Hand-over after the visit: floor-mounted industrial robot arm, six axes

The customer supplies robot arms to builders of machine-loading and palletising cells, who fit them into their own lines. He wants about 200 a year. It is a mid-priced product: price matters, but an arm that stands still costs his buyers more.

What they need:
- 60 kg at the tool flange, 2,700 mm reach from the turning axis to the wrist centre. It must hold that load stretched out level. Full load at full stretch comes only in short moves.
- Swing at least 150° each way. The tool turns at least 300° each way about the forearm and about its own axis, and tilts at least 100° each way.
- At least 80°/s on the three main axes and 150°/s on the three wrist axes.
- Return to a taught point within ±0.2 mm.
- Many loads go in through a round machine opening of 400 mm, with the tool flange 1 m inside.
- No more than 850 kg. With the arm forward, the turning part may reach 700 mm behind its axis.

What it connects to:
- Their floor plate: four pairs of M20 anchors, 90° apart, each pair centred 470 mm from the middle with 60 mm between its anchors. Two 16 mm locating pins stand 940 mm apart, in the middle of two opposite pairs.
- Tools to ISO 9409-1-100-6-M8.
- A separate cabinet with the servo drives, fed with three-phase 400 V, 9 kW. The arm must unplug from it for transport.
- A 24 V, 3 A outlet on the turning part for the builder's own equipment.

The halls are indoors, with dust and oil mist, and run two shifts. Lubricant must not drip on the workpieces. Processes and suppliers are open.

## Design

**1. Reach and load settle the shoulder first**

The reach is 380 mm from axis 1 to the shoulder, 1,000 mm of lower arm, and √(1,270² + 360²) = 1,320 mm from elbow to wrist centre: 2,700 mm.

With estimated link masses, the level arm asks of axis 2: (146 × 0.5 + 158 × 1.25 + 30 × 2.2 + 20 × 2.4 + 60 × 2.55) × 9.81 ≈ 5,270 N m. A cycloidal reducer 370 mm across is rated at 5,390 N m, so the arm should just hold its load without a balancer, if the estimates are right. A gas or spring balancer would give more reserve, but adds two pivots and a wearing part. The price is a margin of only 2%.

That margin decides the material. The lower arm's casting is about 66 kg in aluminium. In iron, with the same walls, it would be some 105 kg heavier and add 105 × 0.5 × 9.81 ≈ 515 N m, more than the reserve. The castings beyond the shoulder are therefore aluminium A356. Base and turret are ductile iron, because no joint lifts them.

**2. One lower arm, on one side**

A forked arm would have to pass outside motor 2, whose end is 430 mm from the middle plane. One arm on the other side leaves the motor free on the joint's axis. The reducers' own main bearings take the tilting load. The elbow comes back to the middle plane, so the forearm's axis lies in one upright plane with axis 1.

The beam is 276 mm wide and 177 mm deep with 11 mm walls. At axis 2's peak of 13,000 N m it sees about 20 N/mm² at the windows. Eighteen M16 screws hold each hub. Washers 30 mm across raise the bearing area on the aluminium from 212 to 466 mm² a screw.

**3. A wrist that goes through a 400 mm opening**

Motors 5 and 6 at the wrist would be simplest. At 8.6 kg each and 1.1 m further out, they add about 190 N m at the shoulder, more than its reserve. One of them, 225 mm long, on the tilt axis would also reach past the opening's radius of 200 mm. All three wrist motors therefore stand behind the elbow gearbox and drive three nested shafts.

- The reducers come last in each train, so the outer shaft carries 1,200 / 32.54 = 37 N m at peak and not 1,200.
- The shafts are tubes of 55 × 3, 40 × 2.5 and 25 × 2.5 mm. The inner one, 956 mm between bearings, whirls at about 4,200 rpm and runs at 2,200.
- Mitre gears turn the drive at the wrist. A spur train beside the yoke carries axis 6 past the tilt axis.
- The forearm tube, 160 mm across with 9 mm walls, sees at most 8,000 N m / 152,600 mm³ = 52 N/mm².

Axis 4 also turns axes 5 and 6, and axis 5 turns axis 6. The controller must correct both.

**4. Torque and speed, axis by axis**

| Axis | Motor | Ratio | Rated / peak N m | Speed |
|---|---|---|---|---|
| 1 | 3 kW | 142 | 1,590 / 4,700 | 100°/s |
| 2 | 5.5 kW | 185 | 5,390 / 13,000 | 90°/s |
| 3 | 2.9 kW | 185 | 2,900 / 8,000 | 104°/s |
| 4 | 1.3 kW | 85 | 480 / 1,200 | 212°/s |
| 5 | 1.3 kW | 73 | 410 / 1,000 | 173°/s |
| 6 | 1.3 kW | 64 | 245 / 600 | 259°/s |

Axis 3 needs about 1,930 N m to hold the load level. Axes 4 and 5 need about 160 N m with the load at the flange. At rest, reducer 1 sees 5,270 + 414 × 0.38 × 9.81 ≈ 6,800 N m of tilt and is rated for 20,580.

**5. Cables through the first axis**

Motor 1 stands beside the axis and drives a 26:104 spur pair, which leaves the centre open for a tube of 60 mm bore. Seven cables of 11 to 16 mm are clamped at its foot, so no twist reaches the sockets. About 1,070 mm of free cable takes 170°, or 160° a metre. If the upright 480 mm took it all, it would be 354, just inside the cable's 360.

Two trunks loop through guide tubes into the lower arm and on to the elbow. An earth lead goes with them and ends in the lower arm. No cable passes axis 4.

**6. Oil and grease kept in, dust kept out**

The three spur pairs behind the forearm share an oil bath. The other gears run in grease. Each room has O-rings or liquid gasket at fixed joints and a lip seal where a shaft leaves. The forearm's screw heads lie in oil, so their circle has an O-ring on each side.

**7. Stops that can be renewed**

Axes 1 to 3 end on steel pins in polyurethane sleeves. The shoulder pin is the worst loaded: 13,000 / 0.171 = 76 kN, 60 mm above its seat, gives about 720 N/mm² in a 40 mm pin. That is near the yield of tempered 42CrMo4. The pins may bend in a crash and are then replaced. That they stop the loaded arm from full speed isn't shown: their bending has to be worked out with its weight and energy added.

**8. Making 200 a year**

- Sand casting for the nine large shapes. Die-casting tools would not pay at this volume. The patterns need 1.2° of draft, 3 mm of stock on faces, and openings that hold the cores; the lower arm's three windows do that.
- Plate milled for the gearbox cover, cheek, side cover and stop block.
- Turning for rings, pins, cross shafts and the tool flange.
- Gears hobbed in 16MnCr5, hardened, with ground bores or journals.
- Nested shafts: sawn tube with welded ends, straightened, then ground in one holding.
- Flat sheet parts laser cut; the battery hood moulded.
- Bought: motors with brakes and absolute encoders, reducers, mitre gears, bearings, seals, plugs, clamps and buffers.

**9. Assembly and service**

1. Turret upside down: fit reducer 1, then the base, then the cables and their clamp. Turn it over.
2. Fit motor 1, then reducer, adapter and motor at the shoulder.
3. Fit reducer 4 and the wrist ring to the forearm. Slide in the three shafts from behind and shim the mitre gears.
4. Add knuckle, reducer 5, yoke, cheek, reducer 6, flange and side train.
5. Join the forearm to the elbow; fit motors 4 to 6, then reducer 3 with its adapter and motor.
6. Screw on the lower arm, then the upper arm, through the open hub pockets.
7. Fit harness and covers, fill, and set the zeros in the gauge seats.

Motors come off from outside. Motors 2 to 6 take their brakes with them, though, and the arm or the tool could fall on the fitter. The service instructions, still to be written, must therefore have the tool taken off, and the lower arm and forearm slung from a crane, before any of these motors is loosened. Grease nipples and oil plugs are reached without dismantling.

**10. Check against the brief**

- Reach 2,700 mm: met.
- 60 kg held level: to be tested. The sum gives 5,270 of 5,390 N m, but from estimated masses without grease and cables, and with the load's centre at the flange. If the weighed links use up the 120 N m left, axis 2 needs a larger reducer or a balancer.
- Travel: met, with ±170° swing, ±360° about forearm and flange, ±120° tilt.
- Speed: met by the motors' speeds. Lifting full load at full stretch at 90°/s takes 5,270 × 1.57 = 8.3 kW from a 5.5 kW motor, so only in bursts; heating, and the speed that 9 kW allows this lift, to be tested.
- ±0.2 mm: to be tested. Tooth play in axis 1's spur pair alone gives 0.24 / 130 / 35.61 × 2,935 = 0.15 mm at the flange. The other trains' play and the reducers' lost motion must be added to it.
- Opening: met. The wrist sweeps 335 mm, and the flange stands 1,130 mm ahead of the gearbox's screw heads.
- Mass: an arm of the same payload and reach weighs 655 kg, while my link estimates add up to about 750 kg before grease and cables. Both are under 850; to be weighed.
- Rear reach: met, 634 mm at the user socket.
- Floor plate: anchors met, with pairs of 22 mm holes 60 mm apart, 470 mm out. The fit on both pins is open: the two round 16 mm holes are 940 mm apart only to the general ±0.8 mm, so one must become a slot.
- Tool flange: met, six M8 on a 100 mm circle and a 63 mm pilot.
- 400 V, 9 kW: to be tested. The motors total 15.3 kW, so the controller must limit combined moves. Losses above 8% take the 8.3 kW lift alone past 9 kW, so it must be slowed too; losses above 18% would take it below the 80°/s asked for.
- Unplugging: met, with two unlike sockets at the base.
- 24 V outlet: met, 4 A.
- Dust, mist and dripping: to be tested.
- Two shifts: open. The lives of reducers, bearings and moving cables have to be worked out from the buyer's work cycle.
- Price: not costed.

Two more weak spots. The pinions of motors 1 and 4 bend their shafts with about 37 N m at peak before losses, which the motor supplier must confirm. Far forward, the arm can reach below its own feet, so on a floor the controller has to limit axis 2.

design.py (build123d, millimetres) builds the pieces and their assembly, and ends with product, the parts list, where each made piece names the folder of its shop programs. Its other words: bodies: what moves as one, the first standing still; joins: how the copies of a body hold; joints: a tree, each at 0 in the pose drawn; couples: gears, screws, belts and cables; cables: drawn only; order: each copy with the way it comes from, and how far; show: about six seconds of the product at work; stands: false if it is held, hung or bolted down; mounted: what a wall, door or bench holds; yearly: how many are made in a year; spec: the ratings, loads, sizes and flows of such a product; drives: what moves each axis; tools: tool points with their payload; tolerances: datums, sizes and fits that matter, by piece. Part 1 of 5:

FILE: design.py
"""Six-axis industrial robot arm: 60 kg payload, 2,700 mm reach, three wrist motors behind the elbow."""

import functools
import math
from types import SimpleNamespace as Sizes
from typing import NamedTuple

from build123d import *


# ---------------------------------------------------------------- axes and pose
# In each link's own frame X points forward, Y to the side of the lower arm, and Z up.
SHOULDER_X, SHOULDER_Z = 380, 520
ARM_LENGTH = 1000
ELBOW_OFFSET = 360
FOREARM_LENGTH = 1270
FLANGE_X = 235
TURN, LEAN, DROP, ROLL, TILT = 10, 4, 42, -12, 60

# ---------------------------------------------------------------- shop standards
DRAFT, BLEND = 1.2, 5
STOCK = 3
EDGE = 0.5
PLAY, TIGHT, END_FLOAT = 0.03, 0.02, 0.3
PITCH = {3: 0.5, 4: 0.7, 5: 0.8, 6: 1, 8: 1.25, 10: 1.5, 12: 1.75, 16: 2}
CLEARANCE = {3: 3.4, 4: 4.5, 5: 5.5, 6: 6.6, 8: 9, 10: 11, 12: 13.5, 16: 17.5}
HEAD = {3: 5.5, 4: 7, 5: 8.5, 6: 10, 8: 13, 10: 16, 12: 18, 16: 24}
HEX_KEY = {3: 2.5, 4: 3, 5: 4, 6: 5, 8: 6, 10: 8, 12: 10, 16: 14}
COUNTERBORE = {5: 10, 6: 11, 8: 15, 10: 18, 12: 20, 16: 26}
# Flat joints without an O-ring get a bead of liquid gasket inside their screws, which is not drawn
CORD, GROOVE_WIDTH, GROOVE_DEPTH = 3, 4, 2.4
# Lead-ins, as width and angle to the axis. Where an O-ring slides into a seat, the mouth is wider than the ring
FIT_LEAD, SEAL_LEAD = (EDGE, 45), (1, 30)
DOWEL_D, DOWEL_LENGTH, DIAMOND_LAND = 8, 20, 2
# Each axis has a gauge seat in both of its links; a two-pin gauge drops into them at the axis's zero
GAUGE_D, GAUGE_DEEP = 6, 7


class Screw(NamedTuple):
    """A cap screw, and the thickness that it passes before its thread begins."""
    d: int
    length: int
    grip: float

    @property
    def thread(self):
        return self.length - self.grip + 2 * PITCH[self.d]


class Bearing(NamedTuple):
    name: str
    bore: int
    outside: int
    width: int

    @property
    def journal(self):
        """Within k5 to m5."""
        return round(self.bore * 1.0003, 3)

    @property
    def seat(self):
        """Within M6 to N6."""
        return round(self.outside * 0.9998, 3)

    @property
    def sliding_seat(self):
        """Within H7: the outer ring slides in, so that no press goes through the balls."""
        return self.outside + 0.015


class Seal(NamedTuple):
    """A radial lip seal, DIN 3760."""
    shaft: int
    outside: int
    high: int


class Clip(NamedTuple):
    """An internal circlip, DIN 472, and its groove."""
    bore: int
    thick: float
    groove: int
    width: float


class Key(NamedTuple):
    """DIN 6885 A, with round ends; seat is its depth in the shaft, way its depth in the hub."""
    width: int
    length: int
    seat: float
    way: float

    @property
    def high(self):
        return round(self.seat + self.way - 0.3)


class Gear(NamedTuple):
    module: float
    teeth: int
    width: int

    @property
    def radius(self):
        return self.module * self.teeth / 2

    @property
    def outside(self):
        return self.module * (self.teeth + 2)


def even(count, start=0):
    return [start + 360 * k / count for k in range(count)]


def grouped(*offsets):
    """Angles in three groups, between the three crankshafts of a reducer."""
    return [middle + way * offset for middle in even(3, 60) for offset in offsets for way in (-1, 1)]


# ---------------------------------------------------------------- bought drives
# Cycloidal reducers: z = 0 is the seat of the case, and the output looks along +z; a pin at that angle clocks it.
TURRET_REDUCER = Sizes(flange=440, thick=32, pilot=380, sunk=20, body=380, high=76, out=330, top=87, hollow=121, ratio=35.61, kg=(32, 44, 5), rows=(20,),
                       case_screw=Screw(12, 50, 32), case_circle=415, case_angles=even(24, 7.5),
                       out_screw=Screw(16, 50, 24), out_circle=275, out_angles=grouped(8.5, 25.5, 42.5), pin=120, seal=189)
ARM_REDUCER = Sizes(flange=370, thick=38, pilot=328, sunk=30, body=328, high=70, out=280, top=84, hollow=45, ratio=185, kg=(24, 40, 2), rows=(),
                    case_screw=Screw(12, 60, 38), case_circle=347, case_angles=even(24, 7.5),
                    out_screw=Screw(16, 60, 31), out_circle=230, out_angles=grouped(8.5, 25.5, 42.5), pin=120, seal=89)
ROLL_REDUCER = Sizes(flange=222, thick=15, pilot=176, sunk=28, body=176, high=26, out=150, top=40, hollow=73, ratio=32.54, kg=(5.5, 7.5, 1.5), rows=(20,),
                     case_screw=Screw(10, 35, 15), case_circle=204, case_angles=even(8, 22.5),
                     out_screw=Screw(10, 30, 14), out_circle=122, out_angles=even(9), pin=60, seal=89)
TILT_REDUCER = Sizes(flange=159, thick=16, pilot=124, sunk=17, body=130, high=28, out=118, top=37, hollow=48, ratio=41, kg=(2.4, 3.4, 0.8), rows=(-5, 28),
                     case_screw=Screw(6, 30, 16), case_circle=147, case_angles=even(16, 11.25),
                     out_screw=Screw(10, 25, 10), out_circle=92, out_angles=even(9), pin=60, seal=0)
FLANGE_REDUCER = Sizes(flange=133, thick=20, pilot=104, sunk=8, body=108, high=38, out=94, top=49, hollow=23, ratio=41, kg=(1.6, 2.1, 0.2), rows=(4, 39),
                       case_screw=Screw(5, 30, 20), case_circle=121, case_angles=even(16, 11.25),
                       out_screw=Screw(8, 25, 12), out_circle=80, out_angles=grouped(15), pin=120, seal=0)
RECESS = 6

# Servo motors: z = 0 is the flange's face, and the shaft points to -z. Square flanges of 130 and 180
SMALL_FRAME = Sizes(square=130, thick=14, pilot=110, spigot=6, circle=145, screw=Screw(8, 30, 14), shaft=22, reach=55, key=Key(6, 40, 3.5, 2.8), seal=117, cap=100, rotor=70,
                    end_screw=Screw(6, 20, 5), socket=23)
LARGE_FRAME = Sizes(square=180, thick=20, pilot=114.3, spigot=4, circle=200, screw=Screw(12, 40, 20), shaft=35, reach=79, key=Key(10, 60, 5, 3.3), seal=126, cap=130, rotor=110,
                    end_screw=Screw(8, 20, 5), socket=40)
TURRET_MOTOR = Sizes(frame=SMALL_FRAME, stator=235, brake=290, length=345, kg=(9, 3.5, 2, 0.5), name="3 kW 14.3 N m, to 3000 rpm, 130 flange, with brake 24 V 16 N m")
SHOULDER_MOTOR = Sizes(frame=LARGE_FRAME, stator=215, brake=275, length=320, kg=(19, 9, 4.5, 0.5), name="5.5 kW 35 N m, to 3000 rpm, 180 flange, with brake 24 V 72 N m")
ELBOW_MOTOR = Sizes(frame=LARGE_FRAME, stator=140, brake=195, length=240, kg=(11, 5, 3.5, 0.5), name="2.9 kW 18.6 N m, to 3500 rpm, 180 flange, with brake 24 V 30 N m")
WRIST_MOTOR = Sizes(frame=SMALL_FRAME, stator=135, brake=180, length=225, kg=(5, 1.9, 1.3, 0.4), name="1.3 kW 8.3 N m, to 3000 rpm, 130 flange, with brake 24 V 10 N m")
# Power and signal plugs differ in size, so that none goes onto another's socket
ENCODER_SOCKET, TRUNK_SOCKETS, TRUNK_SOCKET_HEIGHTS, SOCKET_HIGH = 17, (44, 32), (42, 88), 14
HUB_START, HUB_END, HUB_D, HUB_POCKET = 6, 56, 40, 30
WASHER_D, WASHER_THICK, DRAW_WASHER = 28, 4, (14, 8.7, 1)
SET_SCREW = Screw(6, 8, 0)

# ---------------------------------------------------------------- base
BASE_RADIUS, BASE_HIGH, BASE_WALL, SHROUD_WALL = 255, 196, 10, 7
FOOT_REACH, FOOT_WIDTH, FOOT_HIGH = 500, 130, 80
ANCHOR_D, ANCHOR_Y, ANCHOR_X, ANCHOR_BOSS = 22, 30, 470, 48
# Threads for eyebolts: four lift the robot, and one in each ring the turret or the upper arm. Two holes locate the base on the floor plate's pins
FOOT_EYE, RING_EYE, FLOOR_PIN_D, FLOOR_PIN_DEEP = Screw(16, 27, 0), Screw(12, 20, 0), 16, 20
SHELF_Z, SHELF_THICK, SHELF_BOSS, SHELF_RING, SHELF_HUB = 96, 11, 178, (114, 160), 56
SKIRT_Z = 200
CARRIER_Z = SKIRT_Z - TURRET_REDUCER.top
INLET_ANGLE, INLET_X, INLET_WIDTH, INLET_HIGH = -135, 280, 232, 107
INLET_WINDOW, INLET_PLATE, INLET_Z = (188, 58), (218, 90, 4), 52
INLET_SCREW, INLET_SOCKET_SCREW = Screw(6, 12, 4), Screw(4, 8, 4)
# a modular socket of size 24B, and a round one of shell size 20
POWER_INLET = Sizes(at=-24, flange=(140, 43), holes=(130, 32), opening=(112, 35))
SIGNAL_INLET = Sizes(at=72, flange=(38, 38), holes=(29.4, 29.4), opening=32)
INLET_SOCKET_BACK, MODULE_PITCH = 24, 18
TUBE_D, TUBE_WALL, TUBE_Z, TUBE_TOP, TUBE_LEAD = 70, 5, 83, 378, (0.45, 1.7)
TUBE_SEAT = TUBE_D - 4 * TIGHT
# The grease of axis 1 goes in at the base's wall, up through the reducer, and out at the deck
GREASE_ANGLE, GREASE_RADIUS, GREASE_Z, GREASE_WALL, HOSE_D, FITTING_HIGH = -45, 85, 45, 18, 6, 20
EARTH_SCREW = Screw(8, 12, 1.6)
# Each motor has a cable of its own. A clamp in the tube's foot holds them and the signal trunk, so that no twist or pull reaches the inlet
POWER_LEAD, SIGNAL_LEAD, USER_LEAD = {1: 13, 2: 16, 3: 13, 4: 11, 5: 11, 6: 11}, 8, 6
BASE_CLAMP = Sizes(flange=104, thick=6, body=59.5, high=24, circle=88, pitch=18)
BASE_CLAMP_SCREW = Screw(5, 16, BASE_CLAMP.thick)

# ---------------------------------------------------------------- stops
# Solid pins in buffer sleeves. They bear the drive's peak torque; in a crash at speed they bend, take its energy, and are renewed
STOP_PIN = Sizes(d=40, sunk=70, free=76, head=(50, 6))
ELBOW_PIN = Sizes(d=28, sunk=50, free=40, head=(40, 5))
BUFFER_D, PULLER, STOP_PRESS = 60, Screw(12, 16, 0), 3 * TIGHT
STOP_RADIUS, STOP_BOSS_D, STOP_LUG, STOP_PLINTH = 320, 84, (352, 37, 170), (358, 116, 106)  # reach, width, height
SHOULDER_STOP_RADIUS, SHOULDER_STOP_ANGLES, SHOULDER_BOSS_HIGH = 240, (211, 259), 38
ELBOW_STOP_RADIUS, ELBOW_STOP_ANGLES = 230, (34, 76)

# ---------------------------------------------------------------- turret
SKIRT_RADIUS, SKIRT_EDGE_Z, SKIRT_TOP_Z, TURRET_WALL = 285, 250, 300, 9
DECK_Z, DECK_UNDER, DECK_REAR, DECK_HALF, DECK_FRONT, DECK_THICK = 365, 245, -385, 215, 170, 14
CENTRE_GEAR, TURRET_PINION = Gear(2.5, 104, 28), Gear(2.5, 26, 32)
# The gears lie close under the deck, so that the pinion's teeth are on the motor's shaft; a bearing in the deck carries the centre gear's upper end
CENTRE_GEAR_Z, CENTRE_GEAR_WEB, CENTRE_GEAR_BORE, CENTRE_GEAR_CIRCLE = 317, 12, 86, 104
CENTRE_BEARING, CENTRE_BEARING_Z, CENTRE_BOSS_D, CENTRE_BOSS_Z = Bearing("6816", 80, 100, 10), 345, 124, 343
CENTRE_GEAR_SCREW = Screw(8, 25, CENTRE_GEAR_WEB)
TURRET_MOTOR_ANGLE = 145
TUBE_SEAL, GEAR_ROOM_RADIUS, GEAR_ROOM_WALL, SEAT_RING = Seal(TUBE_D, 110, 8), 147, 12, (224, 32)
TRAY_THICK, TRAY_Y = 8, 35
TRAY_SCREW = Screw(8, 20, TRAY_THICK)
JUNCTION, JUNCTION_X, JUNCTION_EAR = (60, 130, 110), -385, 16
JUNCTION_SCREW = Screw(5, 16, 8)
HOOD, HOOD_X, HOOD_WALL, HOOD_EAR, HOOD_DRAFT = (136, 132, 125), -500, 3, 15, 2
HOOD_SCREW = Screw(5, 12, 4.5)
GASKET_THICK, GASKET_GAP, GASKET_WIDTH = 2, 1.3, 7
BOARD, BOARD_THICK, BOARD_HOLES, SPACER_HIGH = (104, 70), 1.6, (94, 60), 6
BOARD_HOLE, BOARD_OUTLET_X, TRAY_INLET_D, TRAY_INLET_Y = 3.2, 42, 12, 48
HOLDER_X, HOLDER_PEG, HOLDER_PITCH = -15, 4, 30
BOARD_SCREW = Screw(3, 12, SPACER_HIGH + BOARD_THICK)
CONDUIT_D, CONDUIT_WALL, CONDUIT_Y, CONDUIT_Z, CONDUIT_X = 28, 2, 176, 30, (-165, -535)
CLAMP_X, CLAMP_PITCH, CLAMP_HIGH = (-215, -320), 42, 56
CLAMP_SCREW = Screw(6, 70, CLAMP_HIGH)
POWER_TRUNK, SIGNAL_TRUNK, EARTH_LEAD = 22, 14, 6
HARNESS, TRUNK_CLAMP_RADIUS, TRUNK_HEIGHTS = (POWER_TRUNK, SIGNAL_TRUNK, EARTH_LEAD), 150, (14, 35, 48)

# ---------------------------------------------------------------- shoulder and elbow joints, which are alike
RING_RADIUS, RING_NEAR, RING_FAR, RING_PAD, PAD_HIGH = 200, 82, -40, 188, 4
# A wall closes the grease room 10 behind the reducer. Its hub holds the input gear's seal and bearing, and is bored with the reducer's seat
RING_WALL_Y, RING_WALL, WALL_HUB_D, WALL_HUB_Y = 42, 8, 100, 13
WALL_SEAL, WALL_BEARING, WALL_BEARING_Y = Seal(45, 80, 10), Bearing("6910-2RS", 50, 72, 12), 16
# Grease goes in at the centre of the arm's hub, through the reducer, and out at the top of the ring, with the forearm level
RING_OUTLET_ANGLE, RING_OUTLET_Y = 105, 48
ADAPTER_D, ADAPTER_HIGH, ADAPTER_TOP, ADAPTER_PILOT, ADAPTER_SEAL_Z = 372, 70, 22, 12, -6
ADAPTER_FLANGE, ADAPTER_DRUM_D, ADAPTER_WALL, ADAPTER_RIB = 16, 270, 14, 36
ADAPTER_SCREW = Screw(8, 30, ADAPTER_FLANGE - 2)
STOP_BLOCK, STOP_BLOCK_HIGH = [(-112, -188), (-112, -256), (92, -256), (168, -148), (143, -130), (59, -188)], 68
STOP_SCREW, STOP_SCREW_RADIUS, STOP_SCREW_ANGLES = Screw(16, 70, 44), 210, (25, 44, 52.5, 61)
STOP_DOWEL, STOP_DOWEL_SUNK, STOP_DOWEL_SPOTS, STOP_PAD_CORNER = (20, 60), 25, ((210, 13.5), (238, 48)), (70, 15)

# ---------------------------------------------------------------- lower arm
ARM_Y = RING_NEAR + ARM_REDUCER.top - RECESS
ARM_DEPTH, ARM_WIDTH, ARM_WALL, HUB_RADIUS = 180, 276, 11, 183
HUB_POCKET_RADIUS, HUB_FLOOR, HUB_BOSS, HUB_PASSAGE = 158, 37, 25, (10, 36)
RIB_WIDTH, RIB_START = 24, {"shoulder": 112, "elbow": 80}
WINDOW, WINDOW_X = (130, 76), (270, 460, 650)
HUB_WASHER, HUB_SEAT_D = (30, 17, 3), 32  # ISO 7089, 300 HV
STRIKE_PAD, SEAM = (215, 30, 52), (4, 1)
# Two guide tubes lead the harness across to the far side, where its loops are clear of motor 1 and of the arm
GUIDE_X, GUIDE_Y, GUIDE_WAYS = (310, 690), -75, (13, -10, -24)
GUIDE_D, GUIDE_WALL, GUIDE_OUT, GUIDE_IN, GUIDE_FLANGE, GUIDE_PITCH = 70, 2, 278, 13, (96, 4), 76
GUIDE_SCREW = Screw(6, 16, GUIDE_FLANGE[1])

# ---------------------------------------------------------------- elbow, gearbox and forearm
GEARBOX_BACK, GEARBOX_FRONT, GEARBOX_HALF, GEARBOX_TOP, GEARBOX_BOTTOM = 225, 345, 142, 494, (-68, -12)
GEARBOX_WALL, GEARBOX_FLOOR, GEARBOX_CORNER = 22, 18, (20, 68)
# The oil fills five sixths of the drive room, so that it reaches the rear wheels with the forearm pointing down
DRIVE_ROOM_Z, BOLT_ROOM, OIL_LEVEL_Z = 190, (10, 166), 425
FOOT_SCREW, FOOT_SCREW_Y, FOOT_SCREW_Z = Screw(12, 40, GEARBOX_FLOOR - 2), (-12, 54), (30, 69, 108, 147)
COVER_THICK, COVER_BOTTOM = 20, 168
RIB_SCREW_Y, RIB_SCREW_Z = (26, 78), 180
COVER_SCREW, LID_SCREW, LID_THICK = Screw(10, 40, COVER_THICK), Screw(5, 12, 2), 2
FOREARM_X = GEARBOX_FRONT + COVER_THICK
FOREARM_D, FOREARM_WALL, FOREARM_ROOT_D, FOREARM_PILOT, FOREARM_CIRCLE = 160, 9, 200, 120, 168
FOREARM_SCREW = Screw(10, 40, COVER_THICK)
# The heads of the forearm's screws lie in oil, and those of the wrist ring in grease: each circle of holes has an O-ring on both sides
FOREARM_SEALS, WRIST_RING_SEAL = (137, 184), 137
COLLAR_D, COLLAR_X, COLLAR_END = 232, 950, 1010
COLLAR_SEAL, COLLAR_SEAL_X = Seal(72, 95, 10), 951
LUG_X, LUG_SIZE, LUG_HIGH = (450, 680, 905), (40, 30), 16

# ---------------------------------------------------------------- wrist drive
# by axis: the motor's pinion, the gear on the shaft, and where that gear starts. They run in the gearbox's oil, stacked close to the motors' bearings
PINION = {4: Gear(2, 25, 14), 5: Gear(2, 33, 14), 6: Gear(2, 41, 14)}
WHEEL = {4: Gear(2, 65, 12), 5: Gear(2, 59, 12), 6: Gear(2, 51, 12)}
WHEEL_X, MOTOR_ANGLE = {4: 279, 5: 263, 6: 247}, 49
MIDDLE_BEARING_X, INNER_BEARING_X = 287, 265
# under the side cover. The whole wrist is one grease room, and its bearings are open
FIRST_GEAR, IDLER_GEAR, SECOND_GEAR, SIDE_GEAR_Y = Gear(2, 24, 15), Gear(2, 29, 17), Gear(2, 30, 15), 114
IDLER_X = FIRST_GEAR.radius + IDLER_GEAR.radius
CROSS_CENTRES = IDLER_X + IDLER_GEAR.radius + SECOND_GEAR.radius
STUD_D, STUD_SUNK, IDLER_BEARING_Y = 16, 14, 115
ROOT_BEARING, MIDDLE_BEARING, INNER_BEARING = Bearing("6912-2RS", 60, 85, 13), Bearing("6909", 45, 68, 12), Bearing("6906", 30, 47, 9)
NOSE_BEARING, TIP_BEARING, IDLER_BEARING = Bearing("6007", 35, 62, 14), Bearing("6903", 17, 30, 7), Bearing("6202", 15, 35, 11)
CROSS_BEARING, TRUNNION_BEARING = Bearing("6003", 17, 35, 10), Bearing("6910", 50, 72, 12)
ROOT_SEAL, MIDDLE_SEAL, INNER_SEAL, INPUT_SEAL = Seal(65, 80, 8), Seal(42, 55, 7), Seal(28, 40, 7), Seal(50, 65, 8)
NOSE_SEAL, TIP_SEAL, TRUNNION_SEAL = Seal(40, 55, 7), Seal(20, 28, 6), Seal(55, 68, 8)
CLIP, NOSE_CLIP, TIP_CLIP, TIP_CLIP_LAND = Clip(35, 1.5, 37, 1.6), Clip(62, 2, 65, 2.15), Clip(30, 1.2, 31.4, 1.3), 2.2
SHAFT = {4: Sizes(d=55, wall=3, start=390, end=925), 5: Sizes(d=40, wall=2.5, start=342, end=1145), 6: Sizes(d=25, wall=2.5, start=317, end=1170)}
# Each tube's ends are ground inside and faced for the spigots. The welded shaft is straightened, and then its journals, bearing seats, seal lands and shoulders
# are ground in one holding: within 0.02 of run-out, and 0.2 from shoulder to shoulder. One end of each shaft floats by SHAFT_FLOAT both ways
SPIGOT, SPIGOT_PLAY, TUBE_SKIM, SHAFT_FLOAT, SEAT_FLOAT = 20, 0.05, 0.4, 2.5, 1
# Both ends of the inner shaft are solid: a hole in its tube, that far from the rear end, lets the air out as they are welded
WELD_VENT_D, WELD_VENT_AT = 3, 40
ROLL_SOCKET_X, ROLL_SOCKET_DEEP = 950, 30
# A pack of shims behind each mitre gear sets its backlash and contact
SHIM = 1
LARGE_MITRE = Sizes(gear=Gear(2.5, 32, 12), back=73, front=49, bore=35, hub=56, collar=(42, 3), nest=40, shim=45, key=Key(6, 14, 3.5, 2.8), key_at=64.5)
SMALL_MITRE = Sizes(gear=Gear(2, 24, 9), back=40, front=19, bore=15, hub=30, collar=(24, 5), nest=24, shim=21, key=Key(5, 18, 3, 2.3), key_at=30)
ROLL_KEY = Key(6, 20, 3.5, 2.8)
END_WASHER, END_SCREW, SET_SCREW_X = (18, 2), Screw(5, 12, 3), 62

# ---------------------------------------------------------------- wrist
WRIST_RING_D, WRIST_RING_THICK, WRIST_PILOT, SLEEVE_D, SLEEVE_SEAT, SLEEVE_BORE = 220, 26, 150, 76, 70, 50
WRIST_RING_X = COLLAR_END + ROLL_REDUCER.top - RECESS
KNUCKLE_BACK = WRIST_RING_X + WRIST_RING_THICK - FOREARM_LENGTH
KNUCKLE_FLANGE_D, KNUCKLE_CIRCLE, KNUCKLE_ANGLES = 212, 194, (-170, -108, -70, -30, 30, 70, 108, 170)
KNUCKLE_SCREW = Screw(8, 35, 18)
NECK = ((-186, 83, 83), (-160, 81, 74), (-120, 73, 62), (-80, 66, 57), (-10, 60, 56))  # x, half width, half height
BARREL_RADIUS, DRUM_RADIUS, KNUCKLE_NEAR, KNUCKLE_FAR = 60, 85, 70, -88
CARTRIDGE_D, CARTRIDGE_Y, CARTRIDGE_FLANGE, CARTRIDGE_CIRCLE = 54, (38, 110), (76, 6), 65
CARTRIDGE_SCREW = Screw(5, 16, CARTRIDGE_FLANGE[1])
CROSS_BEARING_Y, CROSS_SHAFT_D, CROSS_SHAFT_END = (SMALL_MITRE.back + SHIM, 95), 21, 126
YOKE_FRONT, YOKE_NEAR, YOKE_FAR, YOKE_CHEEK, YOKE_SECTION, YOKE_NOSE = 165, 110, -119, 25, (150, 84), 35
OVAL_RADII, OVAL_RIM, SIDE_COVER_HIGH, SIDE_COVER_ROOF = (66, 52), 14, 30, 5
SIDE_COVER_SCREW = Screw(5, 35, SIDE_COVER_HIGH - 6)
SIDE_COVER_LIP = 2.5
CHEEK_THICK, CHEEK_RADIUS, CHEEK_DOWEL_LENGTH = 27, DRUM_RADIUS - 3, 40
CHEEK_SCREW = Screw(10, 35, CHEEK_THICK - 11)
TOOL_D, TOOL_CIRCLE, TOOL_PILOT, TOOL_PILOT_DEEP = 125, 100, 63, 8  # ISO 9409-1-100-6-M8
TOOL_THICK = FLANGE_X - YOKE_FRONT - FLANGE_REDUCER.top + RECESS
NIPPLE, VENT, YOKE_WALL, YOKE_FAR_WALL = Screw(6, 6, 0), Screw(8, 10, 0), 25, 35


# ================================================================ places
def facing(way, x=0, y=0, z=0):
    """A place on a face that looks along an axis."""
    normal = [(1 if way[0] == "+" else -1) * (way[1] == axis) for axis in "XYZ"]
    return Location(Plane((x, y, z), (0, 0, 1) if way[1] == "X" else (1, 0, 0), normal))


def polar(radius, angle):
    return radius * math.cos(math.radians(angle)), radius * math.sin(math.radians(angle))


def circle_of(at, d, angles):
    return [at * Pos(*polar(d / 2, angle)) for angle in angles]


def corners_of(at, length, width):
    return [at * Pos(x * length / 2, y * width / 2) for x in (-1, 1) for y in (-1, 1)]


def raised(spots, height):
    return [spot * Pos(0, 0, height) for spot in spots]


def flipped(spots, depth=0):
    """The same holes, from the other side of a wall of that depth."""
    return [spot * Pos(0, 0, -depth) * Rot(180, 0, 0) for spot in spots]


def within(frame, spots):
    return [frame * spot for spot in spots]


def on_each(frames, spots):
    return [frame * spot for frame in frames for spot in spots]


def case_holes(reducer, at):
    return circle_of(at, reducer.case_circle, reducer.case_angles)


def output_holes(reducer, at):
    return circle_of(at, reducer.out_circle, reducer.out_angles)


def output_pin(reducer, at):
    return at * Rot(0, 0, reducer.pin) * Pos(reducer.out_circle / 2, 0)


def radial(radius, angle, z):
    """A place on the skin of a round body."""
    return Rot(0, 0, angle) * facing("+X", radius, z=z)


def narrowed(size, height):
    """What draft leaves of a size, that far from the parting."""
    return size - height * math.tan(math.radians(DRAFT))


def motor_holes(frame, at):
    return circle_of(at, frame.circle, even(4, 45))


ORIGIN = Location()
# on the base
INLET = Rot(0, 0, INLET_ANGLE) * Pos(INLET_X, 0, -STOCK) * Rot(0, -DRAFT, 0) * facing("+X", z=INLET_Z + STOCK) * Rot(0, 0, 90)
INLET_HOLES = corners_of(ORIGIN, INLET_PLATE[0] - 18, INLET_PLATE[1] - 18)
POWER_SOCKET, SIGNAL_SOCKET = (Pos(inlet.at, 0, INLET_PLATE[2]) for inlet in (POWER_INLET, SIGNAL_INLET))
INLET_SOCKET_HOLES = corners_of(POWER_SOCKET, *POWER_INLET.holes) + corners_of(SIGNAL_SOCKET, *SIGNAL_INLET.holes)
ANCHOR_HOLES = [Rot(0, 0, angle) * facing("+Z", ANCHOR_X, way * ANCHOR_Y, FOOT_HIGH) for angle in even(4) for way in (-1, 1)]
FOOT_EYES = [Rot(0, 0, angle) * facing("+Z", ANCHOR_X, z=FOOT_HIGH) for angle in even(4)]
FLOOR_PINS = [facing("-Z", y=way * ANCHOR_X) for way in (-1, 1)]
GREASE_PORT = Rot(0, 0, GREASE_ANGLE) * facing("+Z", GREASE_RADIUS, z=CARRIER_Z)
BASE_NIPPLE = Rot(0, 0, GREASE_ANGLE) * Pos(BASE_RADIUS, 0, -STOCK) * Rot(0, -DRAFT, 0) * facing("+X", z=GREASE_Z + STOCK)
GREASE_FITTINGS = flipped([GREASE_PORT], CARRIER_Z - SHELF_Z) + flipped([BASE_NIPPLE], GREASE_WALL)
BASE_GAUGE, SKIRT_GAUGE = radial(narrowed(BASE_RADIUS, 183), GREASE_ANGLE, 180), radial(SKIRT_RADIUS, GREASE_ANGLE, 220)
EARTH_POINT = Rot(0, 0, INLET_ANGLE) * facing("+Z", INLET_X - 13, 60, INLET_HIGH)
CARRIER_HOLES = output_holes(TURRET_REDUCER, facing("-Z", z=CARRIER_Z - TURRET_REDUCER.out_screw.grip))
BASE_CLAMP_SEAT = Rot(0, 0, INLET_ANGLE) * Pos(0, 0, TUBE_Z - RECESS)
BASE_CLAMP_HOLES = flipped(circle_of(ORIGIN, BASE_CLAMP.circle, even(4, 45)))
# each cable's diameter and place in the clamp, in the order in which they leave the inlet: motors 3, 4, 5, 2, 1 and 6, and the signals
BUNDLE = [(d, polar(BASE_CLAMP.pitch * bool(angle), angle)) for d, angle in zip((*(POWER_LEAD[axis] for axis in (3, 4, 5, 2, 1, 6)), SIGNAL_TRUNK), (150, 90, 30, 0, -30, -90, -150))]
# on the turret
TURRET_SEAT, DECK = facing("-Z", z=SKIRT_Z), facing("+Z", z=DECK_Z)
TURRET_MOTOR_SEAT = DECK * Pos(*polar(CENTRE_GEAR.radius + TURRET_PINION.radius, TURRET_MOTOR_ANGLE))
TURRET_BUFFER = TURRET_SEAT * Pos(STOP_RADIUS, 0)
SHOULDER = Pos(SHOULDER_X, 0, SHOULDER_Z)
TRAY = DECK * Pos(0, TRAY_Y)
TRAY_HOLES = corners_of(Pos(-305, 0), 60, 110)
CLAMPS = [DECK * Pos(x, CONDUIT_Y) for x in CLAMP_X]
CLAMP_HOLES = [Pos(0, way * CLAMP_PITCH / 2) for way in (-1, 1)]
DECK_VENT = DECK * Pos(20, -110)
# holes through the skirt for the screws of the mill's fixture
FIXTURE_HOLES = circle_of(facing("+Z", z=SKIRT_TOP_Z - 30), 2 * SKIRT_RADIUS - 76, (-110, -85, -60, 60, 85, 110))
# on the tray
JUNCTION_HOLES = [Pos(0, way * (JUNCTION[1] / 2 + JUNCTION_EAR / 2)) for way in (-1, 1)]
HOOD_HOLES = corners_of(ORIGIN, HOOD[0] - 60, HOOD[1] + HOOD_EAR)
TRAY_INLET = Pos(HOOD_X + BOARD_OUTLET_X, TRAY_INLET_Y)
BOARD_SPOTS = corners_of(ORIGIN, *BOARD_HOLES)
# at the shoulder and the elbow
RING_SEAT, RING_BACK = facing("+Y", y=RING_NEAR), facing("-Y", y=RING_FAR)
ADAPTER_FACE = Pos(0, 0, ADAPTER_HIGH)
ADAPTER_HOLES = circle_of(ORIGIN, 344, even(8, 22.5))
TRUNK_CLAMP = ADAPTER_FACE * Pos(-TRUNK_CLAMP_RADIUS, 0) * Rot(0, 0, 90)
RING_RIM_Y = 62
WALL_FACE, WALL_HUB_FACE = facing("+Y", y=RING_WALL_Y), facing("-Y", y=WALL_HUB_Y)
RING_OUTLET = facing("+Y") * radial(narrowed(RING_RADIUS, RING_OUTLET_Y), -RING_OUTLET_ANGLE, RING_OUTLET_Y) * Rot(0, DRAFT, 0)


def on_ring(radius, angle):
    """On the ring's near face; the angle counts from forward to up."""
    return RING_SEAT * Pos(*polar(radius, -angle))


def round_ring(angle):
    return facing("+Y") * radial(narrowed(RING_RADIUS, RING_RIM_Y), -angle, RING_RIM_Y)


SHOULDER_BUFFERS = raised([on_ring(SHOULDER_STOP_RADIUS, angle) for angle in SHOULDER_STOP_ANGLES], SHOULDER_BOSS_HIGH)
ELBOW_BUFFERS = raised([on_ring(ELBOW_STOP_RADIUS, angle) for angle in ELBOW_STOP_ANGLES], STOP_BLOCK_HIGH)
ELBOW_STOP = RING_SEAT * Rot(0, 0, 90 - sum(ELBOW_STOP_ANGLES) / 2)
# holes under the flanges of reducer 3 and its adapter for the screws of the mill's fixture
RING_FIXTURE_HOLES = [on_ring(175, angle) for angle in even(3, 75)]
STOP_HOLES, STOP_DOWELS = [on_ring(STOP_SCREW_RADIUS, angle) for angle in STOP_SCREW_ANGLES], [on_ring(*spot) for spot in STOP_DOWEL_SPOTS]
# on the lower arm, which is drawn along X with its pockets up
HUBS = {"shoulder": Rot(0, 0, 180), "elbow": Pos(ARM_LENGTH, 0)}
HUB_SCREW = ARM_REDUCER.out_screw._replace(grip=ARM_REDUCER.out_screw.grip - HUB_WASHER[2])
HUB_HOLES = {name: output_holes(ARM_REDUCER, hub * Pos(0, 0, RECESS + HUB_SCREW.grip)) for name, hub in HUBS.items()}
HUB_NIPPLES = [hub * Pos(0, 0, HUB_FLOOR + HUB_BOSS) for hub in HUBS.values()]
HUB_GAUGES = [hub * radial(narrowed(HUB_RADIUS, 17), -90, STOCK + 17) for hub in HUBS.values()]
GUIDES, GUIDE_HOLES = [facing("-Z", x, GUIDE_Y, STOCK) for x in GUIDE_X], corners_of(ORIGIN, GUIDE_PITCH, GUIDE_PITCH)
ARM_EARTH_POINT = Pos(WINDOW_X[1], 0, STOCK + ARM_WALL)
# holes behind the windows for the screws of the mill's fixture
ARM_FIXTURE_HOLES = [facing("-Z", x + way * 45, 15, STOCK) for x in WINDOW_X for way in (-1, 1)]
# on the elbow
MOTOR_BEARING = {4: 180, 5: MOTOR_ANGLE, 6: -MOTOR_ANGLE}
MOTOR_RADIUS = {axis: WHEEL[axis].radius + PINION[axis].radius for axis in WHEEL}
MOTOR_SEATS = {axis: facing("-X", GEARBOX_BACK, z=ELBOW_OFFSET) * Pos(*polar(MOTOR_RADIUS[axis], -angle)) for axis, angle in MOTOR_BEARING.items()}
FOOT_HOLES = [facing("+X", GEARBOX_BACK, y, z) for y in FOOT_SCREW_Y for z in FOOT_SCREW_Z]
FOOT_DOWELS = [facing("+X", GEARBOX_BACK, 21, z) for z in (-35, 178)]
RIM = GEARBOX_HALF - GEARBOX_WALL / 2 - 2
COVER_HOLES = [facing("+X", GEARBOX_FRONT, way * y, z) for way in (-1, 1) for y, z in (*((y, RIB_SCREW_Z) for y in RIB_SCREW_Y), (RIM, 182), (RIM, 258), (RIM, 334), (RIM, 410), (52, GEARBOX_TOP - 13))]
COVER_DOWELS = [facing("+X", GEARBOX_FRONT, y, z) for y, z in ((RIM, 220), (-RIM, 372))]
LID_HOLES = [facing("+X", GEARBOX_FRONT, way * RIM, z) for way in (-1, 1) for z in (20, 150)]
ELBOW_JUNCTION, OIL_LEVEL = (Pos(GEARBOX_BACK - STOCK, -GEARBOX_HALF) * Rot(0, 0, DRAFT) * facing("-Y", 63, z=z) for z in (150, OIL_LEVEL_Z))
ELBOW_JUNCTION_HOLES = [Pos(way * (JUNCTION[0] + JUNCTION_EAR) / 2, 0) for way in (-1, 1)]
FOREARM_ROOT = facing("+X", FOREARM_X, z=ELBOW_OFFSET)
FOREARM_HOLES = circle_of(ORIGIN, FOREARM_CIRCLE, even(8, 22.5))
FOREARM_DOWEL = Pos(-FOREARM_CIRCLE / 2, 0)
COLLAR_SEAT = Pos(0, 0, COLLAR_END - FOREARM_X)
LUGS = [facing("+X", FOREARM_D / 2 + LUG_HIGH, z=x - FOREARM_X) for x in LUG_X]
COLLAR_NIPPLE = facing("-Y", y=-COLLAR_D / 2, z=COLLAR_X + 21 - FOREARM_X)
COLLAR_VENT = Rot(0, 0, -90) * COLLAR_NIPPLE
COLLAR_GAUGE = radial(COLLAR_D / 2, 90, COLLAR_END - FOREARM_X - 12)
# holes under the flange of reducer 4 for the tie rods of the mill's fixture
COLLAR_FIXTURE_HOLES = circle_of(COLLAR_SEAT * Pos(0, 0, STOCK + 2), 211, [middle + way * 9 for middle in even(4, 45) for way in (-1, 1)])
OIL_DRAIN = facing("+X", FOREARM_X, z=DRIVE_ROOM_Z + 14)
CORNER_SLOPE = math.degrees(math.atan(((GEARBOX_CORNER[1] - GEARBOX_CORNER[0]) / (GEARBOX_FRONT - GEARBOX_BACK + 2 * STOCK) + 2 * math.tan(math.radians(DRAFT))) / math.sqrt(2)))
OIL_FILLER = Pos(GEARBOX_BACK - STOCK, GEARBOX_HALF - GEARBOX_CORNER[0] / 2, GEARBOX_TOP - GEARBOX_CORNER[0] / 2) * Rot(-45, 0, 0) * Rot(0, CORNER_SLOPE, 0) * Pos(60, 12)
# on the knuckle
KNUCKLE_SEAT = facing("+X", KNUCKLE_BACK) * Rot(0, 0, -90)
KNUCKLE_HOLES = circle_of(ORIGIN, KNUCKLE_CIRCLE, KNUCKLE_ANGLES)
KNUCKLE_PIN = Pos(KNUCKLE_CIRCLE / 2, 0)
TILT_SEAT, TRUNNION_SEAT = facing("-Y", y=KNUCKLE_FAR), facing("+Y", y=KNUCKLE_NEAR)
KNUCKLE_NIPPLE, KNUCKLE_VENT = facing("-Z", z=-BARREL_RADIUS), facing("+Z", z=BARREL_RADIUS)
# on the yoke
FLANGE_SEAT, YOKE_SIDE, CHEEK_SEAT = facing("+X", YOKE_FRONT), facing("+Y", y=YOKE_NEAR), facing("-Y", y=YOKE_FAR)
CARTRIDGE_SEAT = YOKE_SIDE * Pos(CROSS_CENTRES, 0, -CARTRIDGE_FLANGE[1] - 6)
CARTRIDGE_HOLES = circle_of(ORIGIN, CARTRIDGE_CIRCLE, even(4, 45))
SIDE_COVER_HOLES = [Pos(x, 0) * Pos(*polar(radius - OVAL_RIM / 2, angle)) for x, radius, angles in zip((0, CROSS_CENTRES), OVAL_RADII, ((-145, -80, 80, 145), (-75, 75))) for angle in angles]
CHEEK_HOLES = [Pos(x, way * y) for x, y in ((112, 24), (148, 32)) for way in (-1, 1)]
CHEEK_DOWELS = [Pos(x, 0) for x in (103, 150)]
YOKE_NIPPLE, YOKE_GAUGE = (facing("-Z", x, y, -YOKE_SECTION[1]) for x, y in ((141, -5), (157, 0)))
YOKE_VENT = Pos(0, 0, 2 * YOKE_SECTION[1]) * YOKE_NIPPLE * Rot(180, 0, 0)
IDLER_SEAT = YOKE_SIDE * Pos(IDLER_X, 0)


# ================================================================ sketches and cast bodies
def outline(points, radius=0):
    with BuildSketch() as sketch:
        Polygon(*points, align=None)
        if radius:
            fillet(sketch.vertices(), radius)
    return sketch.sketch


def oblong(x0, x1, y0, y1, radius=0):
    return outline([(x0, y0), (x1, y0), (x1, y1), (x0, y1)], radius)


def disc(radius, x=0, y=0):
    with BuildSketch() as sketch, Locations((x, y)):
        Circle(radius)
    return sketch.sketch


def egg(large, small, centres):
    """Two circles on the X axis, and their tangents."""
    angle = math.degrees(math.acos((large - small) / centres))
    (ax, ay), (bx, by) = polar(large, angle), polar(small, angle)
    with BuildSketch() as sketch:
        with BuildLine():
            ThreePointArc((ax, ay), (-large, 0), (ax, -ay))
            Line((ax, -ay), (centres + bx, -by))
            ThreePointArc((centres + bx, -by), (centres + small, 0), (centres + bx, by))
            Line((centres + bx, by), (ax, ay))
        make_face()
    return sketch.sketch


def drafted(sketch, start, end, draft=DRAFT):
    """A prism along Z that narrows from start toward end."""
    prism = Solid.extrude_taper(sketch.faces()[0], (0, 0, abs(end - start)), draft)
    return Pos(0, 0, start) * (prism if end > start else prism.mirror(Plane.XY))


def parted(sketch, up, down):
    """A prism that narrows both ways from the parting at z = 0."""
    return drafted(sketch, 0, up).fuse(drafted(sketch, 0, -down))


def sideways(sketch, near, far):
    """The same for a side view, parted at y = 0."""
    return Plane.XZ * parted(sketch, -far, near)


def slab(sketch, start, end):
    return Pos(0, 0, start) * Solid.extrude(sketch.faces()[0], (0, 0, end - start))


def spun(points, radius=0):
    """A body of revolution about Z through (radius, z); corners off the axis may be rounded."""
    with BuildPart() as body:
        with BuildSketch(Plane.XZ) as section:
            Polygon(*points, align=None)
            if radius:
                fillet([corner for corner in section.vertices() if corner.X > 0], radius)
        revolve(axis=Axis.Z)
    return body.part


def rod(d, start, end):
    return Solid.make_cylinder(d / 2, abs(end - start), Plane((0, 0, min(start, end))))


# ================================================================ machined features
# Each works on the piece that is being built, and leaves its sizes in FEATURES for the machine programs.
FEATURES = []


def note(kind, spots, **sizes):
    FEATURES.extend(Sizes(kind=kind, at=spot, **sizes) for spot in spots)


def sink(spots, cutter):
    with Locations(*spots):
        add(cutter, mode=Mode.SUBTRACT)


def point_of(d):
    return 0.3 * d


def drilled(spots, d, depth, above=STOCK + 2):
    note("drill", spots, d=d, depth=depth)
    sink(spots, spun([(0, above), (0, -depth - point_of(d)), (d / 2, -depth), (d / 2, above)]))


def cleared(spots, screw):
    """Clearance holes under the heads of screws."""
    drilled(spots, CLEARANCE[screw.d], screw.grip + 1)


def counterbored(spots, screw, depth, d=0):
    """Seats for the heads of screws, that far below the face, with their clearance holes; d, if they have washers."""
    d = d or COUNTERBORE[screw.d]
    note("counterbore", spots, d=d, above=depth)
    sink(spots, rod(d, 0, depth + 1))
    note("drill", spots, d=CLEARANCE[screw.d], depth=screw.grip + 1)
    sink(spots, rod(CLEARANCE[screw.d], -screw.grip - 1, 1))


def tapped(spots, screw, through=0):
    """Threads for a screw: blind, or on a hole that goes through a wall of that thickness."""
    pitch = PITCH[screw.d]
    core = round(screw.d - pitch + 0.01, 1)
    thread = through + 2 * pitch if through and screw.thread > through - 4 * pitch else screw.thread
    depth = max(thread + 2 * pitch, through + 1)
    note("tap", spots, d=screw.d, core=core, thread=thread, depth=depth)
    sink(spots, spun([(0, 1), (0, -depth - point_of(core)), (core / 2, -depth), (core / 2, -thread), (screw.d / 2, -thread), (screw.d / 2, 1)]))


def reamed(spots, d=DOWEL_D, depth=DOWEL_LENGTH / 2 + 1):
    core = d - (0.2 if d < 13 else 0.5)
    note("ream", spots, d=d, core=core, depth=depth)
    sink(spots, spun([(0, 1), (0, -depth - 1 - point_of(core)), (core / 2, -depth - 1), (core / 2, -depth), (d / 2, -depth), (d / 2, -EDGE), (d / 2 + EDGE, 0), (d / 2 + EDGE, 1)]))


def gauge_seats(*spots):
    """Reamed in a jig, down to the drill's point."""
    core, radius = GAUGE_D - 0.2, GAUGE_D / 2
    note("ream", spots, d=GAUGE_D, core=core, depth=GAUGE_DEEP - 1)
    sink(spots, spun([(0, 1), (0, -GAUGE_DEEP - point_of(core)), (radius, -GAUGE_DEEP), (radius, -EDGE), (radius + EDGE, 0), (radius + EDGE, 1)]))


def bored(at, d, depth, core=0, fit=True, roomy=False, lead=FIT_LEAD):
    """A round seat with a flat floor; a fit has a lead-in. core: the hole that is there already; roomy, if the tool's holder can follow it down to the face."""
    note("bore", [at], d=d, depth=depth, core=core, fit=fit, roomy=roomy, lead=lead)
    width, angle = lead
    mouth, long = d / 2 + width, width / math.tan(math.radians(angle))
    sink([at], spun([(0, 1), (0, -depth), (d / 2, -depth), (d / 2, -long), (mouth, 0), (mouth, 1)]) if fit else rod(d, -depth, 1))


def led_in(at, d):
    """The lead-in of a seat that is bored through from its other end."""
    note("lead-in", [at], d=d, depth=EDGE, roomy=True)
    sink([at], spun([(0, 1), (0, -EDGE), (d / 2, -EDGE), (d / 2 + EDGE, 0), (d / 2 + EDGE, 1)]))


def spigot(at, d, high, outside):
    """A pilot that stands on the face at, left by milling the face out to a diameter."""
    note("spigot", [at], d=d - PLAY, high=high, outside=outside)
    radius = (d - PLAY) / 2
    sink([at], spun([(radius, 0), (outside / 2, 0), (outside / 2, high + 1), (radius - EDGE, high + 1), (radius - EDGE, high), (radius, high - EDGE)]))


def seal_groove(at, bore):
    """For an O-ring of that bore."""
    note("groove", [at], inside=bore, outside=bore + 2 * GROOVE_WIDTH, depth=GROOVE_DEPTH)
    sink([at], rod(bore + 2 * GROOVE_WIDTH, -GROOVE_DEPTH, 1) - rod(bore, -GROOVE_DEPTH, 1))


def faced(at, outside, inside=0):
    """Takes the casting's stock off a round face, which may be open in the middle."""
    note("ring", [at], outside=outside, inside=inside)
    sink([at], rod(outside + 2, 0, 4 * STOCK))


def relieved(at, pad, high):
    """One pass of a 50 face mill round a pad, which takes the runner's stump with it."""
    note("ring", [at], outside=pad + 98 + 2 * PLAY, inside=pad + 2 + 2 * PLAY, stock=high)
    sink([at], rod(pad + 100, 0, high) - rod(pad, 0, high))


def planed(at, length, width, across=False):
    """Takes the casting's stock off an oblong face; across, if something stands up beyond its end."""
    note("plane", [at], length=length, width=width, across=across)
    sink([at], slab(oblong(-length / 2 - 1, length / 2 + 1, -width / 2 - 1, width / 2 + 1), 0, 4 * STOCK))


def undercut(at, inside, outside, depth, width):
    """A groove all round that starts that far under a face, cut from the side."""
    note("undercut", [at], inside=inside, outside=outside, depth=depth, width=width)
    sink([at * Pos(0, 0, -depth)], rod(outside + 2, -width, 0) - rod(inside, -width, 0))


def motor_seat(at, frame, wall, passage, deep=0):
    """Pilot, O-ring groove, threads and the way for the shaft, which may go deeper than the wall to make room for a pinion."""
    bored(at, frame.pilot, frame.spigot + 2)
    bored(at * Pos(0, 0, -frame.spigot - 2), passage, max(wall, deep) - frame.spigot - 1, fit=False)
    seal_groove(at, frame.seal)
    tapped(motor_holes(frame, at), frame.screw, wall)


def stop_pin_seats(spots, pin):
    for spot in spots:
        bored(spot, pin.d, pin.sunk)


def turned(start, outside, inside=()):
    """A turned body from z = start, in steps of (diameter, end) outside and inside; outer corners are chamfered."""
    def side(steps):
        ends = [start, *(end for _, end in steps)]
        return [(d / 2, z) for (d, _), pair in zip(steps, zip(ends, ends[1:])) for z in pair]

    corners = side(outside) + side(inside or [(0, outside[-1][1])])[::-1]
    points = []
    for before, corner, after in zip(corners[-1:] + corners, corners, corners[1:] + corners[:1]):
        into, out = Vector(corner) - Vector(before), Vector(after) - Vector(corner)
        if corner[0] > 0 and into.cross(out).Z > 0 and min(into.length, out.length) > 2 * EDGE:
            points += [tuple(Vector(corner) + way.normalized() * EDGE)[:2] for way in (-into, out)]
        else:
            points.append(corner)
    note("turn", [ORIGIN], points=points)
    add(spun(points))


def clip_groove(clip, start):
    note("clip groove", [ORIGIN], bore=clip.bore, d=clip.groove, start=start, width=clip.width)
    sink([ORIGIN], rod(clip.groove, start, start + clip.width))


def key_shape(key, start, end):
    """A key's outline along Z, between two radii on the +X side."""
    with BuildSketch() as sketch:
        SlotOverall(key.length, key.width)
    return facing("+X") * slab(sketch.sketch, start, end)


def key_seat(key, d, z):
    key = key._replace(width=key.width - TIGHT)
    note("key seat", [facing("+X", d / 2, z=z)], key=key)
    sink([Pos(0, 0, z)], key_shape(key, d / 2 - key.seat, d))


def keyway(key, bore, start, end):
    note("keyway", [ORIGIN], width=key.width, to=bore / 2 + key.way, start=start, end=end)
    sink([ORIGIN], slab(oblong(0, bore / 2 + key.way, -key.width / 2, key.width / 2), start, end))


BACKLASH = 0.12
PRESSURE_ANGLE = math.radians(20)


def half_tooth(module, radius, at):
    """Half the angle of an involute tooth at a radius, on a wheel of that pitch radius."""
    def involute(angle):
        return math.tan(angle) - angle
    base = radius * math.cos(PRESSURE_ANGLE)
    return math.degrees((math.pi * module / 2 - BACKLASH) / (2 * radius) + involute(PRESSURE_ANGLE) - involute(math.acos(min(base / at, 1))))


def hobbed(gear, start):
    """Involute teeth, with a tooth on the +X side."""
    note("hob", [ORIGIN], gear=gear, start=start)
    radii = [gear.radius + gear.module * k for k in (-1.25, -0.9, -0.5, 0, 0.5, 1.1)]
    flank = [(r, 180 / gear.teeth - half_tooth(gear.module, gear.radius, r)) for r in radii]
    with BuildSketch() as gap:
        with BuildLine():
            left, right = (Spline(*(polar(r, way * angle) for r, angle in flank)) for way in (1, -1))
            Line(left @ 0, right @ 0)
            Line(left @ 1, right @ 1)
        make_face()
    sink([Rot(0, 0, angle) for angle in even(gear.teeth, 180 / gear.teeth)], slab(gap.sketch, start, start + gear.width))

def profiled(sketch, thick, edge=0):
    """A milled plate on z = 0, its upper edge chamfered."""
    note("profile", [ORIGIN], sketch=sketch, thick=thick, edge=edge)
    plate = slab(sketch, 0, thick)
    add(plate.chamfer(edge, None, plate.edges().group_by(Axis.Z)[-1]) if edge else plate)


def pocketed(at, sketch, depth):
    note("pocket", [at], sketch=sketch, depth=depth)
    sink([at], slab(sketch, -depth, 0))


# ================================================================ base
@functools.cache
def base_outside():
    with BuildPart() as base:
        add(drafted(disc(BASE_RADIUS), -STOCK, BASE_HIGH))
        foot = drafted(oblong(BASE_RADIUS - 50, FOOT_REACH, -FOOT_WIDTH / 2, FOOT_WIDTH / 2, 18), -STOCK, FOOT_HIGH)
        with PolarLocations(0, 4):
            add(foot.fillet(6, foot.edges().group_by(Axis.Z)[-1]))
        fillet(base.edges(Select.NEW), BLEND)
        add(Rot(0, 0, INLET_ANGLE) * drafted(oblong(170, INLET_X, -INLET_WIDTH / 2, INLET_WIDTH / 2, 10), -STOCK, INLET_HIGH))
        fillet(base.edges(Select.NEW), BLEND)
        # the lug that stops axis 1, on a plinth that spans the rear foot
        for (reach, width, high), start in ((STOP_PLINTH, FOOT_HIGH - 1), (STOP_LUG, STOP_PLINTH[2] - 1)):
            add(drafted(oblong(-reach, 30 - BASE_RADIUS, -width / 2, width / 2, 6), start, high))
        fillet(base.edges(Select.NEW), BLEND)
        # the well round reducer 1, and its seat
        well = drafted(disc(narrowed(BASE_RADIUS, BASE_HIGH) - SHROUD_WALL), BASE_HIGH, SHELF_Z + SHELF_THICK)
        add(well.fillet(5, well.edges().group_by(Axis.Z)[0]), mode=Mode.SUBTRACT)
        add(drafted(disc(SHELF_BOSS), SHELF_Z, CARRIER_Z + RECESS + STOCK, 5))
    return base.part


@functools.cache
def base_room():
    """The hollow under the shelf, between its ribs and bosses, and the inlet's window."""
    half, screws = FOOT_WIDTH / 2 - BASE_WALL, CARRIER_Z - TURRET_REDUCER.out_screw.grip - 2
    with BuildPart() as room:
        add(drafted(disc(BASE_RADIUS - BASE_WALL), -STOCK, SHELF_Z))
        add(Rot(0, 0, INLET_ANGLE) * slab(oblong(200, INLET_X + 10, -INLET_WINDOW[0] / 2, INLET_WINDOW[0] / 2), INLET_Z - INLET_WINDOW[1] / 2, INLET_Z + INLET_WINDOW[1] / 2))
        add(drafted(disc(SHELF_RING[1]), SHELF_Z, screws, 10) - drafted(disc(SHELF_RING[0]), screws, SHELF_Z, 10), mode=Mode.SUBTRACT)
        add(drafted(disc(SHELF_HUB), SHELF_Z, TUBE_Z - RECESS, 10), mode=Mode.SUBTRACT)
        add(BASE_NIPPLE * rod(24, -GREASE_WALL, 0), mode=Mode.SUBTRACT)
        with PolarLocations(0, 4):
            for way in (-1, 1):
                add(drafted(oblong(SHELF_RING[1] - 16, BASE_RADIUS, way * (half + 4) - 5, way * (half + 4) + 5), SHELF_Z, 45), mode=Mode.SUBTRACT)
    return room.part


FOOT_HOLLOW = (BASE_RADIUS + 4, ANCHOR_X - ANCHOR_BOSS / 2, BASE_WALL - FOOT_WIDTH / 2, FOOT_WIDTH / 2 - BASE_WALL)


def foot_room():
    room = drafted(oblong(*FOOT_HOLLOW, 10), -STOCK, FOOT_HIGH - BASE_WALL, 2)
    return room.fillet(5, room.edges().group_by(Axis.Z)[-1])


def make_base():
    with BuildPart() as base:
        add(base_outside())
        add(base_room(), mode=Mode.SUBTRACT)
        with PolarLocations(0, 4):
            add(foot_room(), mode=Mode.SUBTRACT)
        faced(facing("-Z"), 2 * BASE_RADIUS, 2 * (BASE_RADIUS - BASE_WALL - 2))
        for angle in even(4):
            planed(Rot(0, 0, angle) * facing("-Z", (FOOT_REACH + BASE_RADIUS) / 2 - 10), FOOT_REACH - BASE_RADIUS + 20, FOOT_WIDTH + BLEND)
        planed(Rot(0, 0, INLET_ANGLE) * facing("-Z", INLET_X - 40), 80, INLET_WIDTH + BLEND)
        shelf = facing("+Z", z=CARRIER_Z + RECESS)
        faced(shelf, 2 * SHELF_BOSS)
        bored(shelf, TURRET_REDUCER.out, RECESS)
        bored(facing("+Z", z=CARRIER_Z), TUBE_SEAT, CARRIER_Z - TUBE_Z)
        bored(facing("+Z", z=TUBE_Z), TUBE_D - 2 * TUBE_WALL, 8, fit=False)
        counterbored(CARRIER_HOLES, TURRET_REDUCER.out_screw, 2)
        reamed(flipped([output_pin(TURRET_REDUCER, facing("-Z", z=CARRIER_Z))]))
        drilled(ANCHOR_HOLES, ANCHOR_D, FOOT_HIGH + 1)
        tapped(FOOT_EYES, FOOT_EYE)
        reamed(FLOOR_PINS, FLOOR_PIN_D, FLOOR_PIN_DEEP)
        for at, wall in ((GREASE_PORT, CARRIER_Z - SHELF_Z), (BASE_NIPPLE, GREASE_WALL)):
            tapped([at], NIPPLE._replace(length=wall), wall)
        gauge_seats(BASE_GAUGE)
        tapped(within(INLET, INLET_HOLES), INLET_SCREW)
        tapped([EARTH_POINT], EARTH_SCREW)
        tapped(within(BASE_CLAMP_SEAT, BASE_CLAMP_HOLES), BASE_CLAMP_SCREW)
    return base.part


def make_inlet_plate():
    length, width, thick = INLET_PLATE
    with BuildPart() as plate:
        with BuildSketch():
            RectangleRounded(length, width, 6)
            with Locations(*INLET_HOLES):
                Circle(CLEARANCE[INLET_SCREW.d] / 2, mode=Mode.SUBTRACT)
            with Locations((POWER_INLET.at, 0)):
                RectangleRounded(*POWER_INLET.opening, 3, mode=Mode.SUBTRACT)
            with Locations((SIGNAL_INLET.at, 0)):
                Circle(SIGNAL_INLET.opening / 2, mode=Mode.SUBTRACT)
        extrude(amount=thick)
        tapped(INLET_SOCKET_HOLES, INLET_SOCKET_SCREW, thick)
    return plate.part


def tube(d, wall, length):
    with BuildPart() as piece:
        with BuildSketch():
            Circle(d / 2)
            Circle(d / 2 - wall, mode=Mode.SUBTRACT)
        extrude(amount=length)
    return piece.part


def tube_leads():
    """As (radius, z): the lead-in for the press at the foot, and for the seal's lip at the top."""
    (deep, long), radius, length = TUBE_LEAD, TUBE_D / 2, TUBE_TOP - TUBE_Z
    return [(radius - deep, 0), (radius, long)], [(radius, length - long), (radius - deep, length)]


def make_cable_tube():
    foot, top = tube_leads()
    with BuildPart() as piece:
        add(spun([*foot, *top, *((TUBE_D / 2 - TUBE_WALL, z) for z in (TUBE_TOP - TUBE_Z, 0))]))
    return piece.part


# ================================================================ turret
def ring_body():
    """The ring round reducers 2 and 3, with a pad on each face."""
    body = sideways(disc(RING_RADIUS), RING_NEAR - PAD_HIGH, RING_FAR + PAD_HIGH)
    return body.fuse(sideways(disc(RING_PAD + 1), RING_NEAR + STOCK, RING_FAR - STOCK))


RING_CORE, WALL_CORE = ARM_REDUCER.pilot - 2 * STOCK, WALL_BEARING.outside - 2 * STOCK


def ring_seats(centre, gauge, eye):
    """Seats for the reducer and its input's seal and bearing from the near side, for the motor's adapter on the far side, and at those angles for the gauge and an eyebolt."""
    seal_floor = WALL_FACE * Pos(0, 0, -WALL_SEAL.high)
    for side in (RING_SEAT, RING_BACK):
        faced(centre * side, 2 * RING_PAD, RING_CORE)
    bored(centre * RING_SEAT, ARM_REDUCER.pilot, ARM_REDUCER.sunk + 2, RING_CORE, lead=SEAL_LEAD)
    bored(centre * RING_BACK, ARM_REDUCER.pilot, ADAPTER_PILOT + 2, RING_CORE, lead=SEAL_LEAD)
    faced(centre * WALL_HUB_FACE, WALL_HUB_D, WALL_CORE)
    bored(centre * WALL_FACE, WALL_SEAL.outside, WALL_SEAL.high, WALL_CORE, roomy=True)
    bored(centre * seal_floor, WALL_BEARING.sliding_seat, seal_floor.position.Y - WALL_HUB_Y + STOCK + 1, WALL_CORE, roomy=True)
    led_in(centre * WALL_HUB_FACE, WALL_BEARING.sliding_seat)
    tapped([centre * RING_OUTLET], VENT, RING_RADIUS - RING_CORE / 2)
    tapped(case_holes(ARM_REDUCER, centre * RING_SEAT), ARM_REDUCER.case_screw)
    tapped(within(centre * RING_BACK, ADAPTER_HOLES), ADAPTER_SCREW)
    gauge_seats(centre * round_ring(gauge))
    tapped([centre * round_ring(eye)], RING_EYE)


def deck_plan(inset):
    half, front = DECK_HALF - inset, DECK_FRONT - inset
    with BuildSketch() as plan:
        Circle(front)
        add(outline([(DECK_REAR - 5 + inset, -half), (-50, -half), (60, 20 - front), (60, front - 20), (-50, half), (DECK_REAR - 5 + inset, half)], 55 - inset))
    return plan.sketch


def skirt(inset, bottom):
    radius = SKIRT_RADIUS - inset
    return spun([(0, bottom), (radius, bottom), (radius, SKIRT_EDGE_Z - inset), (DECK_FRONT - 30, SKIRT_TOP_Z - inset), (0, SKIRT_TOP_Z - inset)], 12)


NOSE = [(130, 206), (290, 206), (445, 268), (535, 400), (SHOULDER_X, SHOULDER_Z), (200, 590), (130, 350)]
NOSE_ROOM = [(150, 218), (285, 218), (436, 280), (455, 312), (SHOULDER_X, 306), (290, 326), (220, 380), (178, 440), (150, 350)]
NOSE_ROOM_Y = (-24, 62)
STOP_BOSS_TOP = SKIRT_Z + STOP_PIN.sunk + 12


def shoulder_bosses():
    """The centres of the bosses for the stop pins of axis 2, as (x, z)."""
    return [(spot.position.X, spot.position.Z) for spot in within(SHOULDER, SHOULDER_BUFFERS)]
